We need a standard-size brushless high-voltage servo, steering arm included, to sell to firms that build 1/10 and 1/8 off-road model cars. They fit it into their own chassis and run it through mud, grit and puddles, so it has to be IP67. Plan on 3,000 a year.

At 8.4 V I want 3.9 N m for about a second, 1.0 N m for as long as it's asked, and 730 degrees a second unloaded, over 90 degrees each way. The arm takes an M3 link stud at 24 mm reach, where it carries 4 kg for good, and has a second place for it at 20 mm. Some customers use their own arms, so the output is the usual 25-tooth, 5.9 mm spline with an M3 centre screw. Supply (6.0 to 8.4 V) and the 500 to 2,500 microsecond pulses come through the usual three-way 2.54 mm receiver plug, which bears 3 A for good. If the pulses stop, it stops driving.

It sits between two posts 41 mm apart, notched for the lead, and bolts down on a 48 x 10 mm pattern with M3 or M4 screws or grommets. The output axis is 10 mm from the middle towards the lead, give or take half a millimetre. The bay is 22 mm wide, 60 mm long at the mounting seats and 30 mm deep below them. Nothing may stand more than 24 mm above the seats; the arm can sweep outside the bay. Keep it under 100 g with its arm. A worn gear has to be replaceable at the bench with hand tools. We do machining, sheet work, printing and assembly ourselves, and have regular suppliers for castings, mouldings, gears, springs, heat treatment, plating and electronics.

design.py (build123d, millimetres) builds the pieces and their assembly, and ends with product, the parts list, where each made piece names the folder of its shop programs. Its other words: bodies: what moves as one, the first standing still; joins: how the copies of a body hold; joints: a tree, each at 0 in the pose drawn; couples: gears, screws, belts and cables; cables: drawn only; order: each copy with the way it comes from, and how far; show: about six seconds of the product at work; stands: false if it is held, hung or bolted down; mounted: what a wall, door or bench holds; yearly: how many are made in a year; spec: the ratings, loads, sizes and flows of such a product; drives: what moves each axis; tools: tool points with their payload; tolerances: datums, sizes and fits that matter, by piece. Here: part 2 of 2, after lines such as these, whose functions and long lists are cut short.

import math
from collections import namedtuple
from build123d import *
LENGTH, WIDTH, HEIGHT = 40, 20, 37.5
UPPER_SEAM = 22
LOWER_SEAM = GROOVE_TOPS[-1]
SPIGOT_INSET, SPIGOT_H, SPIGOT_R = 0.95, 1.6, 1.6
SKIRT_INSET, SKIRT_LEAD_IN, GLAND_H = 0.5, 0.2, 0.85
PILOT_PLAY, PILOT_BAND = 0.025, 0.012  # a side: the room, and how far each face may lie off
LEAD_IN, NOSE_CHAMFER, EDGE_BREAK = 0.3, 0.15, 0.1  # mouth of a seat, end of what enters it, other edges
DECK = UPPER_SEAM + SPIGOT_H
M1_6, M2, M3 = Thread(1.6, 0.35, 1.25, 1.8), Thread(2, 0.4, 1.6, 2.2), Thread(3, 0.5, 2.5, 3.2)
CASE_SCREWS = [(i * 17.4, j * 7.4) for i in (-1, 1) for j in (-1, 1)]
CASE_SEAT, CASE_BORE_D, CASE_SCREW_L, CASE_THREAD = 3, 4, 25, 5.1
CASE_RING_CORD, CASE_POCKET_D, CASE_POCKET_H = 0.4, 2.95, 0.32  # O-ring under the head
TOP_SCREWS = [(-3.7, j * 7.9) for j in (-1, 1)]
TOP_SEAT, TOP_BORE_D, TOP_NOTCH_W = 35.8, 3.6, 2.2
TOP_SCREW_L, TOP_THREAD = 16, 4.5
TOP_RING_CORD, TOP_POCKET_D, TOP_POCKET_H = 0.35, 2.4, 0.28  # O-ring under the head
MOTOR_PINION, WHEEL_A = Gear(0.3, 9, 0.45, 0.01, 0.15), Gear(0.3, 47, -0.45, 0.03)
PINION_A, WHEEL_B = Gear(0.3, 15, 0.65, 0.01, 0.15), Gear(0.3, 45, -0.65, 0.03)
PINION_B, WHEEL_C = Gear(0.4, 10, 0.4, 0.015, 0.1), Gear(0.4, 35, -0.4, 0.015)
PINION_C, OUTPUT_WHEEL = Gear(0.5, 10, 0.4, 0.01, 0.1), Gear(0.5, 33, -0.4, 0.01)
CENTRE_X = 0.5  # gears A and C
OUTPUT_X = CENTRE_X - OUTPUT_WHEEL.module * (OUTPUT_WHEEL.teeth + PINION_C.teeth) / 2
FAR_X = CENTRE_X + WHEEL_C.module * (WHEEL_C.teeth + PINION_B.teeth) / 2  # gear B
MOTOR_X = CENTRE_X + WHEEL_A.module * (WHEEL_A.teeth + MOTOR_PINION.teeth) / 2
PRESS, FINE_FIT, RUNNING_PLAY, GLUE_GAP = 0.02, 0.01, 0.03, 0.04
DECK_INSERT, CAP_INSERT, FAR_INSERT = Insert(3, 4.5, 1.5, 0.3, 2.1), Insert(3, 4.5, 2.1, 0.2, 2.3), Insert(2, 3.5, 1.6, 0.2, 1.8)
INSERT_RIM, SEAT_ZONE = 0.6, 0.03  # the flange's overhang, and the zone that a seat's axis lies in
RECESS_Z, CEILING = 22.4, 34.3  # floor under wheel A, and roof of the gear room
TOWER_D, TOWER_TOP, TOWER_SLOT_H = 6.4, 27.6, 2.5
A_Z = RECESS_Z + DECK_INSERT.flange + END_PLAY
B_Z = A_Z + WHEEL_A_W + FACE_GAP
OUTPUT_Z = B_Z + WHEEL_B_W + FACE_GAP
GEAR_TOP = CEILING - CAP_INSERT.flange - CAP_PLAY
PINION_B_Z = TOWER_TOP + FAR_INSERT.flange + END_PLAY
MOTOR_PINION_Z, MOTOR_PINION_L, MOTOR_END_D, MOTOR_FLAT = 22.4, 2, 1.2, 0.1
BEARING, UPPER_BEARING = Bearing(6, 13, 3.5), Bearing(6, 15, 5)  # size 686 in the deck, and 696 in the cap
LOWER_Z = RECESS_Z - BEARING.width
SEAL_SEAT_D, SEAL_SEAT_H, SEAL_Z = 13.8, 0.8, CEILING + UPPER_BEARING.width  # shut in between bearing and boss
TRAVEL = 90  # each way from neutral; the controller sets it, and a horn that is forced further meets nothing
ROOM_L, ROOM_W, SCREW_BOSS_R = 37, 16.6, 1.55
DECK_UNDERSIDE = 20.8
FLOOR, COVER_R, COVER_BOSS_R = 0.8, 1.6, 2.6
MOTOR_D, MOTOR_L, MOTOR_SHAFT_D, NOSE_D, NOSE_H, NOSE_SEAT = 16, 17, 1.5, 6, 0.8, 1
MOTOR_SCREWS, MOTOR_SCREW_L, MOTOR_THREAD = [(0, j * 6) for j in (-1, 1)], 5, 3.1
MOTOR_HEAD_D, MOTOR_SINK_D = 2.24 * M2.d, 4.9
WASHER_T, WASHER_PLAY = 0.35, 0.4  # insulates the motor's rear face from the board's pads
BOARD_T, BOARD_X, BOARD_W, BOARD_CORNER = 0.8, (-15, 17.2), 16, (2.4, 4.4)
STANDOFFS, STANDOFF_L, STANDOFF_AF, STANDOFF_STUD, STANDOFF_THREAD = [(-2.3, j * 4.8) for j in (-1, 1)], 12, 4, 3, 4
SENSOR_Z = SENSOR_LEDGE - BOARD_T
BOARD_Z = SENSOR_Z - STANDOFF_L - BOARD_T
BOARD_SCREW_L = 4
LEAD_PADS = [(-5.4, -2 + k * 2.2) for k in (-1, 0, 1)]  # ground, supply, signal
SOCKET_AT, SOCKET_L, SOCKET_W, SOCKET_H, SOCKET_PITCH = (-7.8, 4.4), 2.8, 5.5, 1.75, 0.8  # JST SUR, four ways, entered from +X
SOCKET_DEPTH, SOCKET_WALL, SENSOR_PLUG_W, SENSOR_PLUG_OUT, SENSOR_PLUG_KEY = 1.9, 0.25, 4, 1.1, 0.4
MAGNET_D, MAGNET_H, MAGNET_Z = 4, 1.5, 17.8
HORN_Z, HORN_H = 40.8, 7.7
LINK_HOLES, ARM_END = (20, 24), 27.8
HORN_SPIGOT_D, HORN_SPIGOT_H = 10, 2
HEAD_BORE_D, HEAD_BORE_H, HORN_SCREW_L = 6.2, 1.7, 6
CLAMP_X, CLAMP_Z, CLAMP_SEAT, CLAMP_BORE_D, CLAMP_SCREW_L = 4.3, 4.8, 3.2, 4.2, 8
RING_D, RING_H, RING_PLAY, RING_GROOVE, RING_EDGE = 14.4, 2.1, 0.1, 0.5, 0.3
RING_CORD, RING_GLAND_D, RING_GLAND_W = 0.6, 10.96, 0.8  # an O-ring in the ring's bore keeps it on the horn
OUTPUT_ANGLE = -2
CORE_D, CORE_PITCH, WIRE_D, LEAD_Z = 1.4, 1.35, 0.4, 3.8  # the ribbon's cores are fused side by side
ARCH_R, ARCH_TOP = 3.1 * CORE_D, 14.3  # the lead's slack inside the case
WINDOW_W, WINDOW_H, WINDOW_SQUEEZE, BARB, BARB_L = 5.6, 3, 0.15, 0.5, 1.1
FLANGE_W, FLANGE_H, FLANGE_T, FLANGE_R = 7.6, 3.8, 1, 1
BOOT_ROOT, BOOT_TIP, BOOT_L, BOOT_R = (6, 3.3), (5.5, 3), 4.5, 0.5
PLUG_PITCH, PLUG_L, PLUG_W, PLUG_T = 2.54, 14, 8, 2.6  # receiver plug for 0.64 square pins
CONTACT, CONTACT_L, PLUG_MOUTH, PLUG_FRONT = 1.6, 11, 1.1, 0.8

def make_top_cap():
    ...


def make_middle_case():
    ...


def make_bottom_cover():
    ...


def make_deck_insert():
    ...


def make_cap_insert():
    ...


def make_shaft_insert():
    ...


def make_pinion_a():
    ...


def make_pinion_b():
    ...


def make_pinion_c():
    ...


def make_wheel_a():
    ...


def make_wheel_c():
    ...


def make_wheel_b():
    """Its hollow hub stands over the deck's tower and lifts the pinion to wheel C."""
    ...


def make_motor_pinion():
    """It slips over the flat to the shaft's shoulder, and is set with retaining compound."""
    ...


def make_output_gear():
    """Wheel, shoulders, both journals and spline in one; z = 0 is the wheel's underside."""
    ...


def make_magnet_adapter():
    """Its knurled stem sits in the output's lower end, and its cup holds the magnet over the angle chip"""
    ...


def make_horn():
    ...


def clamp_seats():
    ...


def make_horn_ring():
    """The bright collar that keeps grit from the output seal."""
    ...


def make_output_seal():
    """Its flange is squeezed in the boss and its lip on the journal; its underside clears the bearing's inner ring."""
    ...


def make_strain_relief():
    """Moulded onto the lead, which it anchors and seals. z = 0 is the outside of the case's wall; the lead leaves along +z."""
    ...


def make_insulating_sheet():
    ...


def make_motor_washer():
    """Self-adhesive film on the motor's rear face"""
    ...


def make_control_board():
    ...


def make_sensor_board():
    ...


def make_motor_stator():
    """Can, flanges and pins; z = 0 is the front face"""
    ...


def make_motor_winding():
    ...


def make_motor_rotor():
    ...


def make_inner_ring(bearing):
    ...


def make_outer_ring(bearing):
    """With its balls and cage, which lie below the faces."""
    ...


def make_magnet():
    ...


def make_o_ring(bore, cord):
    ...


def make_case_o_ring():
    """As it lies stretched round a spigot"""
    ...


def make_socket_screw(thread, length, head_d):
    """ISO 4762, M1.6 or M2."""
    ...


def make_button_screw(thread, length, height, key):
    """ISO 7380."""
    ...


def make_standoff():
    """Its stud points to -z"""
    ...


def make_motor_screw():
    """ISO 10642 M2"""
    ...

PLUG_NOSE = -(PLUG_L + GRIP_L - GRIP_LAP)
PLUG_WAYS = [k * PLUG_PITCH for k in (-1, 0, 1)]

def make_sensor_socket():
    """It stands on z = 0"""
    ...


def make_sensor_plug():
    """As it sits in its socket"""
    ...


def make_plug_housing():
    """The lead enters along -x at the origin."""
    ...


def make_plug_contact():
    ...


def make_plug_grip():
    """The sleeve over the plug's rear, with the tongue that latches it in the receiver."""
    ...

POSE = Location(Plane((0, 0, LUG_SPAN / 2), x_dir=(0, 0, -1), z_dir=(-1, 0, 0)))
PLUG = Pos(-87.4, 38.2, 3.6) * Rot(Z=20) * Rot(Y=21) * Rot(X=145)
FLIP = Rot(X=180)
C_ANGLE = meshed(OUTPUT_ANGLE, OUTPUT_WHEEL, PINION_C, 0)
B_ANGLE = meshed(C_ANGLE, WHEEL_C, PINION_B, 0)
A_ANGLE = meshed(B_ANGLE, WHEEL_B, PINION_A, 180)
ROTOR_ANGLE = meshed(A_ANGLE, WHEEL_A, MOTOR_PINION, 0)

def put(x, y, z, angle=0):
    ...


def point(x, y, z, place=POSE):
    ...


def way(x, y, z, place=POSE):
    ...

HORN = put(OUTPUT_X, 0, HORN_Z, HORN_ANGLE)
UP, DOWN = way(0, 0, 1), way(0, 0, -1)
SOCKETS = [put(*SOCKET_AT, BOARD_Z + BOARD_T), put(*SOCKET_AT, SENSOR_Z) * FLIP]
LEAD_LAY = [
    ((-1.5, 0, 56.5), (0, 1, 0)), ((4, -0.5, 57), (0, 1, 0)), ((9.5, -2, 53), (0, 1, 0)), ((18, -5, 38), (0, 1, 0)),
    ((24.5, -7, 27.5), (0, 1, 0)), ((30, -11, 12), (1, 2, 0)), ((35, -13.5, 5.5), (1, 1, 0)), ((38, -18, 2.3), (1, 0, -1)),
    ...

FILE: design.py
def lead_core(k):
    """Core -1 (ground), 0 (supply) or 1 (signal), from its pad on the board to its contact in the plug."""
    (pad_x, pad_y), boot_y = LEAD_PADS[k + 1], k * CORE_PITCH
    out, into_plug = way(-1, 0, 0), way(-1, 0, 0, PLUG)
    barb, mouth = -ROOM_L / 2 + BARB_L, -LENGTH / 2 - FLANGE_T - BOOT_L
    # inside the case it stands in an arch between the standoffs, which lets the cover hang aside while the cores are soldered
    leg, arch_y = barb + ARCH_R, LEAD_PADS[2][1] + boot_y - CORE_PITCH
    arch = [(pad_x, pad_y, BOARD_Z + BOARD_T, UP), (leg + 2 * ARCH_R, (pad_y + arch_y) / 2, ARCH_TOP - ARCH_R, UP), (leg + ARCH_R, arch_y, ARCH_TOP, out),
            (leg, boot_y, ARCH_TOP - ARCH_R, DOWN), (leg, boot_y, LEAD_Z + ARCH_R, DOWN), (barb, boot_y, LEAD_Z, out), (mouth, boot_y, LEAD_Z, out)]
    start = [["frame", point(x, y, z), along] for x, y, z, along in arch]
    end = [["frame", point(x, k * PLUG_PITCH, 0, PLUG), into_plug] for x in (0, PLUG_NOSE + PLUG_FRONT + CONTACT_L - 1)]
    middle = [Vector(point(mouth, 0, LEAD_Z)), *(Vector(place) for place, _ in LEAD_LAY), PLUG.position]
    between = []
    for before, here, after, (_, across) in zip(middle, middle[1:], middle[2:], LEAD_LAY):
        along = ((here - before).normalized() + (after - here).normalized()).normalized()
        side = (Vector(across) - along * along.dot(Vector(across))).normalized()
        between.append(["frame", [round(v, 3) for v in here - side * k * CORE_PITCH], [round(v, 3) for v in along]])
    return {"d": CORE_D, "finish": "black plastic", "through": start + between + end}


def sensor_wire(k, colour):
    """From plug to plug in three folds, long enough to lay the control board aside."""
    y, back = SOCKET_AT[1] + (k - 1.5) * SOCKET_PITCH, SOCKET_AT[0] + SOCKET_L / 2 + SENSOR_PLUG_OUT
    low, high = BOARD_Z + BOARD_T + SOCKET_H / 2, SENSOR_Z - SOCKET_H / 2
    bend = (high - low) / 6
    near, far = back + bend / 2, back - bend
    lay = [(back, 0, 1, 0), (near, 0, 1, 0), (near + bend, 1, 0, 1), (near, 2, -1, 0), (far, 2, -1, 0), (far - bend, 3, 0, 1),
           (far, 4, 1, 0), (near, 4, 1, 0), (near + bend, 5, 0, 1), (near, 6, -1, 0), (back, 6, -1, 0)]
    return {"d": WIRE_D, "finish": colour, "through": [["frame", point(x, y, low + step * bend), way(along, 0, up)] for x, step, along, up in lay]}


if __name__ == "__main__":
    insert, case_o_ring, contact = make_shaft_insert(), make_case_o_ring(), make_plug_contact()
    case_screw, case_screw_ring = make_socket_screw(M2, CASE_SCREW_L, 3.8), make_o_ring(M2.d, CASE_RING_CORD)
    top_screw, top_screw_ring = make_socket_screw(M1_6, TOP_SCREW_L, 3), make_o_ring(M1_6.d, TOP_RING_CORD)
    motor_screw, board_screw, standoff = make_motor_screw(), make_button_screw(M2, BOARD_SCREW_L, 1.3, 1.3), make_standoff()
    clamp_screw, sensor_socket, sensor_plug = make_socket_screw(M2, CLAMP_SCREW_L, 3.8), make_sensor_socket(), make_sensor_plug()
    assembly = Compound(children=[
        POSE * make_middle_case(),  # Middle case-1
        POSE * make_top_cap(),  # Top cap-1
        POSE * make_bottom_cover(),  # Bottom cover-1
        *[put(0, 0, z + GLAND_H / 2) * case_o_ring for z in (UPPER_SEAM, LOWER_SEAM)],  # Case O-ring
        *[put(x, y, CASE_SEAT) * FLIP * case_screw for x, y in CASE_SCREWS],  # Case screw
        *[put(x, y, CASE_SEAT + CASE_POCKET_H / 2) * case_screw_ring for x, y in CASE_SCREWS],  # Case screw O-ring
        *[put(x, y, TOP_SEAT) * top_screw for x, y in TOP_SCREWS],  # Top screw
        *[put(x, y, TOP_SEAT - TOP_POCKET_H / 2) * top_screw_ring for x, y in TOP_SCREWS],  # Top screw O-ring
        put(CENTRE_X, 0, RECESS_Z) * make_deck_insert(),  # Deck insert-1
        put(CENTRE_X, 0, CEILING) * FLIP * make_cap_insert(),  # Cap insert-1
        *[place * insert for place in (put(FAR_X, 0, TOWER_TOP), put(FAR_X, 0, CEILING) * FLIP)],  # Shaft insert
        put(MOTOR_X, 0, DECK_UNDERSIDE) * make_motor_stator(),  # Motor stator-1
        put(MOTOR_X, 0, DECK_UNDERSIDE) * make_motor_winding(),  # Motor winding-1
        put(MOTOR_X, 0, DECK_UNDERSIDE, ROTOR_ANGLE) * make_motor_rotor(),  # Motor rotor-1
        put(MOTOR_X, 0, DECK_UNDERSIDE - MOTOR_L - WASHER_T) * make_motor_washer(),  # Motor washer-1
        *[put(MOTOR_X + x, y, DECK - (MOTOR_SINK_D - MOTOR_HEAD_D) / 2) * motor_screw for x, y in MOTOR_SCREWS],  # Motor screw
        put(MOTOR_X, 0, MOTOR_PINION_Z, ROTOR_ANGLE) * make_motor_pinion(),  # Motor pinion-1
        put(CENTRE_X, 0, A_Z, A_ANGLE) * make_wheel_a(),  # Wheel A-1
        put(CENTRE_X, 0, A_Z, A_ANGLE) * make_pinion_a(),  # Pinion A-1
        put(FAR_X, 0, B_Z, B_ANGLE) * make_wheel_b(),  # Wheel B-1
        put(FAR_X, 0, PINION_B_Z, B_ANGLE) * make_pinion_b(),  # Pinion B-1
        put(CENTRE_X, 0, GEAR_TOP, C_ANGLE) * FLIP * make_wheel_c(),  # Wheel C-1
        put(CENTRE_X, 0, GEAR_TOP, C_ANGLE) * FLIP * make_pinion_c(),  # Pinion C-1
        put(OUTPUT_X, 0, OUTPUT_Z, OUTPUT_ANGLE) * make_output_gear(),  # Output gear-1
        put(OUTPUT_X, 0, CEILING) * make_outer_ring(UPPER_BEARING),  # Upper bearing outer ring-1
        put(OUTPUT_X, 0, CEILING) * make_inner_ring(UPPER_BEARING),  # Upper bearing inner ring-1
        put(OUTPUT_X, 0, LOWER_Z) * make_outer_ring(BEARING),  # Lower bearing outer ring-1
        put(OUTPUT_X, 0, LOWER_Z) * make_inner_ring(BEARING),  # Lower bearing inner ring-1
        put(OUTPUT_X, 0, SEAL_Z) * make_output_seal(),  # Output seal-1
        put(OUTPUT_X, 0, MAGNET_Z) * make_magnet_adapter(),  # Magnet adapter-1
        put(OUTPUT_X, 0, MAGNET_Z) * make_magnet(),  # Magnet-1
        put(OUTPUT_X, 0, SENSOR_Z) * make_sensor_board(),  # Sensor board-1
        *[put(OUTPUT_X + x, y, SENSOR_Z) * FLIP * standoff for x, y in STANDOFFS],  # Standoff
        put(0, 0, BOARD_Z) * make_control_board(),  # Control board-1
        *[put(OUTPUT_X + x, y, BOARD_Z) * FLIP * board_screw for x, y in STANDOFFS],  # Board screw
        *[place * sensor_socket for place in SOCKETS],  # Sensor socket
        *[place * sensor_plug for place in SOCKETS],  # Sensor plug
        put(0, 0, FLOOR) * make_insulating_sheet(),  # Insulating sheet-1
        POSE * Location(Plane((-LENGTH / 2, 0, LEAD_Z), x_dir=(0, 1, 0), z_dir=(-1, 0, 0))) * make_strain_relief(),  # Strain relief-1
        HORN * make_horn(),  # Horn-1
        HORN * Pos(0, 0, HORN_SPIGOT_H - RING_H) * make_horn_ring(),  # Horn ring-1
        HORN * Pos(0, 0, HORN_SPIGOT_H - RING_H / 2) * make_o_ring(HORN_SPIGOT_D, RING_CORD),  # Horn O-ring-1
        HORN * Pos(0, 0, HORN_H - HEAD_BORE_H) * make_button_screw(M3, HORN_SCREW_L, 1.65, 2),  # Horn screw-1
        *[HORN * place * clamp_screw for place in clamp_seats()],  # Clamp screw
        PLUG * make_plug_housing(),  # Plug housing-1
        PLUG * make_plug_grip(),  # Plug grip-1
        *[PLUG * Pos(PLUG_NOSE + PLUG_FRONT, y, 0) * contact for y in PLUG_WAYS],  # Plug contact
    ])

CASE_METAL, HORN_METAL = "aluminium 6061-T6", "aluminium 7075-T6"
GEAR_STEEL, BRONZE, BRASS = "case-hardening steel 16MnCr5", "phosphor bronze", "brass C360"
BLACK = "black anodised"
MOTOR = "brushless servo motor 16 x 17 with Hall sensors, 8.4 V 19 W, 9.2 A and 33 mN m at stall, 22300 rpm, shaft 1.5 with a flatted 1.2 end"
# The static ratings are 670 N above and 440 N below. At the rated torque the upper bearing carries 130 N and the lower one up to 95 N; at full stall, with the link on the outer hole, 515 and 365 N
UPPER_BALLS, LOWER_BALLS = "ball bearing 696, open, 6 x 15 x 5, static rating 670 N, upper", "ball bearing 686, open, 6 x 13 x 3.5, lower"
RECEIVER_PLUG = "servo receiver plug, 3 ways at 2.54, gold contacts, with latch grip"
STALL_NM = 3.9


def copies(name, count):
    return [f"{name}-{k + 1}" for k in range(count)]


def gear_hinge(name, x):
    return {"name": name, "type": "hinge", "on": "frame", "moves": name, "at": point(x, 0, DECK), "axis": UP}


def pilot_faces(seam, play=0.0):
    """The four faces of a spigot or, with its play, of the pilot over it."""
    x, y, z = LENGTH / 2 - SPIGOT_INSET + play, WIDTH / 2 - SPIGOT_INSET + play, seam + (GLAND_H + SPIGOT_H - LEAD_IN) / 2
    return [{"at": at, "place": PILOT_BAND} for side in (-1, 1) for at in ([side * x, 0, z], [0, side * y, z])]


def insert_seat(insert, x, mouth, inward):
    return {"at": [x, insert.outer / 2, mouth + inward * insert.length / 2], "size": "JS7", "position": SEAT_ZONE}


def insert_body(insert):
    return {"features": [{"at": [(insert.outer + PRESS) / 2, 0, -insert.length / 2], "size": "js6"}]}


product = {
    "name": "Brushless high-voltage servo, standard size, with clamping horn",
    "yearly": 3000,
    "pieces": {
        "Top cap": {"folder": "top_cap", "material": CASE_METAL, "finish": BLACK},
        "Middle case": {"folder": "middle_case", "material": CASE_METAL, "finish": BLACK},
        "Bottom cover": {"folder": "bottom_cover", "material": CASE_METAL, "finish": BLACK},
        "Horn": {"folder": "horn", "material": HORN_METAL, "finish": BLACK},
        "Horn ring": {"folder": "horn_ring", "material": CASE_METAL, "finish": "polished aluminium"},
        "Output gear": {"folder": "output_gear", "material": GEAR_STEEL, "finish": "nickel"},
        "Wheel A": {"folder": "wheel_a", "material": GEAR_STEEL, "finish": "steel"},
        "Wheel B": {"folder": "wheel_b", "material": GEAR_STEEL, "finish": "steel"},
        "Wheel C": {"folder": "wheel_c", "material": GEAR_STEEL, "finish": "steel"},
        "Pinion A": {"folder": "pinion_a", "material": GEAR_STEEL, "finish": "steel"},
        "Pinion B": {"folder": "pinion_b", "material": GEAR_STEEL, "finish": "steel"},
        "Pinion C": {"folder": "pinion_c", "material": GEAR_STEEL, "finish": "steel"},
        "Motor pinion": {"folder": "motor_pinion", "material": GEAR_STEEL, "finish": "steel"},
        "Deck insert": {"folder": "deck_insert", "material": BRONZE, "finish": "bronze"},
        "Cap insert": {"folder": "cap_insert", "material": BRONZE, "finish": "bronze"},
        "Shaft insert": {"folder": "shaft_insert", "material": BRONZE, "finish": "bronze"},
        "Magnet adapter": {"folder": "magnet_adapter", "material": BRASS, "finish": "brass"},
        "Output seal": {"folder": "output_seal", "material": "rubber NBR", "finish": "black rubber"},
        "Strain relief": {"folder": "strain_relief", "material": "TPU", "finish": "black rubber"},
        "Insulating sheet": {"folder": "insulating_sheet", "material": "PET", "finish": "white plastic"},
        "Motor washer": {"folder": "motor_washer", "material": "PET", "finish": "white plastic"},
        "Control board": {"folder": "control_board", "material": "FR4", "finish": "green plastic"},
        "Sensor board": {"folder": "sensor_board", "material": "FR4", "finish": "green plastic"},
        "Motor stator": {"bought": MOTOR, "material": "steel", "finish": "nickel", "grams": 9,
                         "threads": [{"male": False, "d": M2.d, "pitch": M2.pitch, "from": [x, y, 0], "to": [x, y, -MOTOR_THREAD]} for x, y in MOTOR_SCREWS]},
        "Motor winding": {"bought": MOTOR, "material": "copper", "finish": "copper", "grams": 5},
        "Motor rotor": {"bought": MOTOR, "material": "steel", "finish": "steel", "grams": 4.3},
        "Upper bearing outer ring": {"bought": UPPER_BALLS, "material": "bearing steel", "finish": "ground steel", "grams": 3.1},
        "Upper bearing inner ring": {"bought": UPPER_BALLS, "material": "bearing steel", "finish": "ground steel", "grams": 0.7},
        "Lower bearing outer ring": {"bought": LOWER_BALLS, "material": "bearing steel", "finish": "ground steel", "grams": 1.4},
        "Lower bearing inner ring": {"bought": LOWER_BALLS, "material": "bearing steel", "finish": "ground steel", "grams": 0.5},
        "Magnet": {"bought": "neodymium magnet 4 x 1.5, N42SH, magnetised across", "material": "NdFeB", "finish": "nickel", "grams": 0.14},
        "Case O-ring": {"bought": "O-ring 33.5 x 0.6 NBR, cord within 0.05", "material": "rubber NBR", "finish": "black rubber", "grams": 0.04},
        "Case screw O-ring": {"bought": f"ORING {M2.d}x{CASE_RING_CORD}"},
        "Top screw O-ring": {"bought": f"ORING {M1_6.d}x{TOP_RING_CORD}"},
        "Horn O-ring": {"bought": f"ORING {HORN_SPIGOT_D}x{RING_CORD}"},
        "Case screw": {"bought": f"ISO4762 M2x{CASE_SCREW_L}", "finish": "stainless steel"},
        "Top screw": {"bought": f"ISO4762 M1.6x{TOP_SCREW_L}", "finish": "blackened steel"},
        "Motor screw": {"bought": f"ISO10642 M2x{MOTOR_SCREW_L}"},
        "Standoff": {"bought": f"hexagon standoff M2 x {STANDOFF_L} + {STANDOFF_STUD}, male and female, {STANDOFF_AF} across flats", "material": "brass", "finish": "brass", "grams": 1.35,
                     "threads": [{"male": True, "d": M2.d, "pitch": M2.pitch, "from": [0, 0, 0], "to": [0, 0, -STANDOFF_STUD]},
                                 {"male": False, "d": M2.d, "pitch": M2.pitch, "from": [0, 0, STANDOFF_L], "to": [0, 0, STANDOFF_L - STANDOFF_THREAD]}]},
        "Board screw": {"bought": f"button head socket screw M2 x {BOARD_SCREW_L}", "material": "stainless steel 304", "finish": "stainless steel", "grams": 0.15,
                        "threads": [{"male": True, "d": M2.d, "pitch": M2.pitch, "from": [0, 0, 0], "to": [0, 0, -BOARD_SCREW_L]}]},
        "Sensor socket": {"bought": "side-entry socket JST SM04B-SURS-TF, 4 ways at 0.8, 0.5 A", "material": "PA6", "finish": "white plastic", "grams": 0.04},
        "Sensor plug": {"bought": "keyed plug JST 04SUR-32S, 4 ways at 0.8, 0.5 A", "material": "PA6", "finish": "white plastic", "grams": 0.03},
        "Horn screw": {"bought": f"ISO7380 M3x{HORN_SCREW_L}", "finish": "blackened steel"},
        "Clamp screw": {"bought": f"ISO4762 M2x{CLAMP_SCREW_L}", "finish": "stainless steel"},
        "Plug housing": {"bought": RECEIVER_PLUG, "material": "PA6", "finish": "black plastic", "grams": 0.22},
        "Plug grip": {"bought": RECEIVER_PLUG, "material": "PA6", "finish": "black plastic", "grams": 0.14},
        "Plug contact": {"bought": RECEIVER_PLUG, "material": "phosphor bronze", "finish": "gold", "grams": 0.08},
    },
    "bodies": {
        "frame": ["Middle case-1"],
        "output": ["Output gear-1", "Upper bearing inner ring-1", "Lower bearing inner ring-1", "Magnet adapter-1", "Magnet-1",
                   "Horn-1", "Horn ring-1", "Horn O-ring-1", "Horn screw-1", *copies("Clamp screw", 2)],
        "gear C": ["Wheel C-1", "Pinion C-1"],
        "gear B": ["Wheel B-1", "Pinion B-1"],
        "gear A": ["Wheel A-1", "Pinion A-1"],
        "rotor": ["Motor rotor-1", "Motor pinion-1"],
    },
    # Every screw goes in with removable threadlocker, and gears and seals with grease; neither is drawn
    "joins": [
        *[[f"Pinion {k}-1", f"Wheel {k}-1", "press"] for k in "ABC"],
        ["Motor pinion-1", "Motor rotor-1", "glue"],
        *[[part, "Middle case-1", "press"] for part in ("Deck insert-1", "Shaft insert-1", "Lower bearing outer ring-1")],
        *[[part, "Top cap-1", "press"] for part in ("Cap insert-1", "Shaft insert-2", "Upper bearing outer ring-1")],
        ["Magnet adapter-1", "Output gear-1", "press"],
        ["Magnet-1", "Magnet adapter-1", "glue"],
        ["Output seal-1", "Top cap-1", "press"],
        ["Strain relief-1", "Bottom cover-1", "snap"],
        ["Insulating sheet-1", "Bottom cover-1", "glue"],
        ["Motor washer-1", "Motor stator-1", "glue"],
        ["Control board-1", "Motor stator-1", "solder"],
        ["Sensor socket-1", "Control board-1", "solder"],
        ["Sensor socket-2", "Sensor board-1", "solder"],
        *[[plug, socket, "press"] for plug, socket in zip(copies("Sensor plug", 2), copies("Sensor socket", 2))],
        ["Horn-1", "Output gear-1", "clamp"],
    ],
    # The upper pilot lines up all three shafts, and the inserts' press sets the play of their journals
    "tolerances": {
        "Top cap": {"features": [*pilot_faces(UPPER_SEAM, PILOT_PLAY), insert_seat(CAP_INSERT, CENTRE_X, CEILING, 1), insert_seat(FAR_INSERT, FAR_X, CEILING, 1)]},
        "Middle case": {"features": [*pilot_faces(UPPER_SEAM), *pilot_faces(LOWER_SEAM, PILOT_PLAY),
                                     insert_seat(DECK_INSERT, CENTRE_X, RECESS_Z, -1), insert_seat(FAR_INSERT, FAR_X, TOWER_TOP, -1)]},
        "Bottom cover": {"features": pilot_faces(LOWER_SEAM)},
        "Deck insert": insert_body(DECK_INSERT), "Cap insert": insert_body(CAP_INSERT), "Shaft insert": insert_body(FAR_INSERT),
    },
    "joints": [
        {"name": "output", "type": "hinge", "on": "frame", "moves": "output", "at": point(OUTPUT_X, 0, CEILING), "axis": UP, "range": [-TRAVEL, TRAVEL]},
        gear_hinge("gear C", CENTRE_X), gear_hinge("gear B", FAR_X), gear_hinge("gear A", CENTRE_X), gear_hinge("rotor", MOTOR_X),
    ],
    "couples": [
        {"follows": "gear C", "drive": "output", "ratio": -OUTPUT_WHEEL.teeth / PINION_C.teeth, "between": ["Pinion C-1", "Output gear-1"]},
        {"follows": "gear B", "drive": "gear C", "ratio": -WHEEL_C.teeth / PINION_B.teeth, "between": ["Pinion B-1", "Wheel C-1"]},
        {"follows": "gear A", "drive": "gear B", "ratio": -WHEEL_B.teeth / PINION_A.teeth, "between": ["Pinion A-1", "Wheel B-1"]},
        {"follows": "rotor", "drive": "gear A", "ratio": -WHEEL_A.teeth / MOTOR_PINION.teeth, "between": ["Motor pinion-1", "Wheel A-1"]},
    ],
    # 22300 rpm / 181 = 740 degrees a second without load. The payload is what the outer hole carries for good; at stall it pushes 160 N.
    "drives": [{"joint": "output", "by": ["Motor stator-1", "Motor rotor-1"], "rated": 1.0, "peak": STALL_NM, "speed": 730, "brake": False}],
    "tools": [{"on": "Horn-1", "at": point(LINK_HOLES[1], 0, HORN_H, HORN), "payload_kg": 4}],
    # Supply rail: 6.0 to 8.4 V from the receiver, 2.2 A at the rated torque and 8.5 A at stall, over the lead's ground and supply cores (22 AWG) to J1 of the control board;
    #   D1 clamps it, and ceramic capacitors steady it. It feeds the bridge and its gate drivers U3 to U5.
    # Logic rail: 4 V, 30 mA, from the regulator U2, low enough for U1 to read 3.3 V pulses; it feeds U1, the motor's Hall sensors and the angle sensor.
    # Motor: three phase pins soldered into J2, driven by the bridge Q1 to Q6; five Hall pins soldered into J3, read by U1.
    # Angle sensor: four wires (4 V, ground, I2C) with a keyed plug at each end, from J4 to the sensor board; U1 reads the whole turn as a number.
    # Protection: U1 reads the bridge's current on a shunt, the supply on a divider, and a thermistor at the motor's end. It holds a stall's current
    #   to what gives 3.9 N m, and after a second to the 3 A that the receiver plug bears for good; it cuts it further when hot, and brakes by shorting the winding when the supply rises.
    # Command: the lead's third core, 500 to 2500 us. There is no brake or stop button: without pulses U1 turns the bridge off.
    # U1 is loaded through TP1 with the maker's firmware (commutation, position loop, limits), which is not part of this design
    "cables": [*[lead_core(k) for k in (-1, 0, 1)], *[sensor_wire(k, f"{colour} plastic") for k, colour in enumerate(("white", "yellow", "red", "black"))]],
    "order": [
        {"put": ["Middle case-1"]},
        {"put": ["Deck insert-1", "Shaft insert-1"], "from": UP, "travel": 10},
        {"put": ["Lower bearing outer ring-1", "Lower bearing inner ring-1"], "from": UP, "travel": 10},
        {"group": "gear A", "steps": [{"put": ["Wheel A-1"]}, {"put": ["Pinion A-1"], "from": UP, "travel": 4}]},
        {"put": ["@gear A"], "path": [way(0, 0, 1), way(-1.6, 0, 0), way(0, 0, 6)]},
        {"group": "motor", "steps": [
            {"put": ["Motor stator-1", "Motor winding-1", "Motor rotor-1"]},
            {"put": ["Motor pinion-1"], "from": UP, "travel": 5},
            {"put": ["Motor washer-1"], "from": DOWN, "travel": 3}]},
        {"put": ["@motor"], "from": DOWN, "travel": 22},
        {"put": copies("Motor screw", 2), "from": UP, "travel": 12},
        {"group": "gear B", "steps": [{"put": ["Wheel B-1"]}, {"put": ["Pinion B-1"], "from": UP, "travel": 6}]},
        {"put": ["@gear B"], "from": UP, "travel": 14},
        {"group": "output", "steps": [
            {"put": ["Output gear-1"]},
            {"put": ["Magnet adapter-1"], "from": DOWN, "travel": 5},
            {"put": ["Magnet-1"], "from": DOWN, "travel": 3}]},
        {"put": ["@output"], "from": UP, "travel": 20},
        {"group": "gear C", "steps": [{"put": ["Wheel C-1"]}, {"put": ["Pinion C-1"], "from": DOWN, "travel": 6}]},
        {"put": ["@gear C"], "from": UP, "travel": 23},
        {"put": ["Case O-ring-1"], "from": UP, "travel": 23},
        {"group": "cap", "steps": [
            {"put": ["Top cap-1"]},
            {"put": ["Cap insert-1", "Shaft insert-2"], "from": DOWN, "travel": 16},
            {"put": ["Output seal-1"], "from": DOWN, "travel": 20},
            {"put": ["Upper bearing outer ring-1", "Upper bearing inner ring-1"], "from": DOWN, "travel": 19}]},
        {"put": ["@cap"], "from": UP, "travel": 24.5},
        {"put": copies("Top screw O-ring", 2), "from": UP, "travel": 9},
        {"put": copies("Top screw", 2), "from": UP, "travel": 25},  # 0.1 N m
        {"group": "sensor", "steps": [
            {"put": ["Sensor board-1"]},
            {"put": ["Sensor socket-2"], "from": DOWN, "travel": 2},
            {"put": ["Sensor plug-2"], "from": way(1, 0, 0), "travel": 5}]},
        {"put": ["@sensor"], "from": DOWN, "travel": 16},
        {"put": copies("Standoff", 2), "from": DOWN, "travel": 18},
        {"group": "control", "steps": [
            {"put": ["Control board-1"]},
            {"put": ["Sensor socket-1"], "from": UP, "travel": 2},
            {"put": ["Sensor plug-1"], "path": [way(2, 0, 0), way(0, 0, 4)]}]},
        {"put": ["@control"], "from": DOWN, "travel": 5},
        # the board is screwed down first, and the motor's pins are soldered last, so that they carry no load
        {"put": copies("Board screw", 2), "from": DOWN, "travel": 5},
        {"group": "cover", "steps": [
            {"put": ["Bottom cover-1"]},
            {"put": ["Insulating sheet-1"], "from": UP, "travel": 9},
            {"put": ["Strain relief-1"], "from": way(-1, 0, 0), "travel": 5},
            {"put": ["Case O-ring-2"], "from": UP, "travel": 3}]},
        {"put": ["@cover"], "from": DOWN, "travel": 9},
        {"put": copies("Case screw O-ring", 4), "from": DOWN, "travel": 4},
        {"put": copies("Case screw", 4), "from": DOWN, "travel": 28},  # 0.2 N m
        # zero: a splined gauge holds the output at neutral, and a code on the signal core makes U1 store the sensor's reading in its EEPROM.
        # All angles count from that reading, so the magnet may lie any way round; the bridge stays off until it is stored, and it can be set again from outside.
        {"group": "horn", "steps": [
            {"put": ["Horn ring-1"]},
            {"put": ["Horn O-ring-1"], "from": UP, "travel": 3},
            {"put": ["Horn-1"], "from": UP, "travel": 4}]},
        {"put": ["@horn"], "from": UP, "travel": 6},
        {"put": ["Horn screw-1"], "from": UP, "travel": 10},
        {"put": ["Clamp screw-1"], "from": way(0, -1, 0, HORN), "travel": 16},
        {"put": ["Clamp screw-2"], "from": way(0, 1, 0, HORN), "travel": 16},
        # the lead comes with its plug crimped on and its strain relief moulded on; its bare ends go through the window and are soldered
        # before the control board goes in. Here the plug comes last
        {"put": ["Plug housing-1", "Plug grip-1", *copies("Plug contact", 3)], "from": [0, 0, 1], "travel": 20},
    ],
    "show": [
        {"move": {"output": 45}, "seconds": 0.8}, {"move": {"output": -45}, "seconds": 1},
        {"move": {"output": TRAVEL}, "seconds": 1.4}, {"move": {"output": -TRAVEL}, "seconds": 1.8}, {"move": {"output": 0}, "seconds": 1},
    ],
    "stands": False,
    "mounted": ["Top cap-1"],
    "spec": {
        "grams": 99,
        "volts": 8.4, "ip": 67,
        "loads": [{"joint": "output", "newton_metres": STALL_NM}],
    },
}
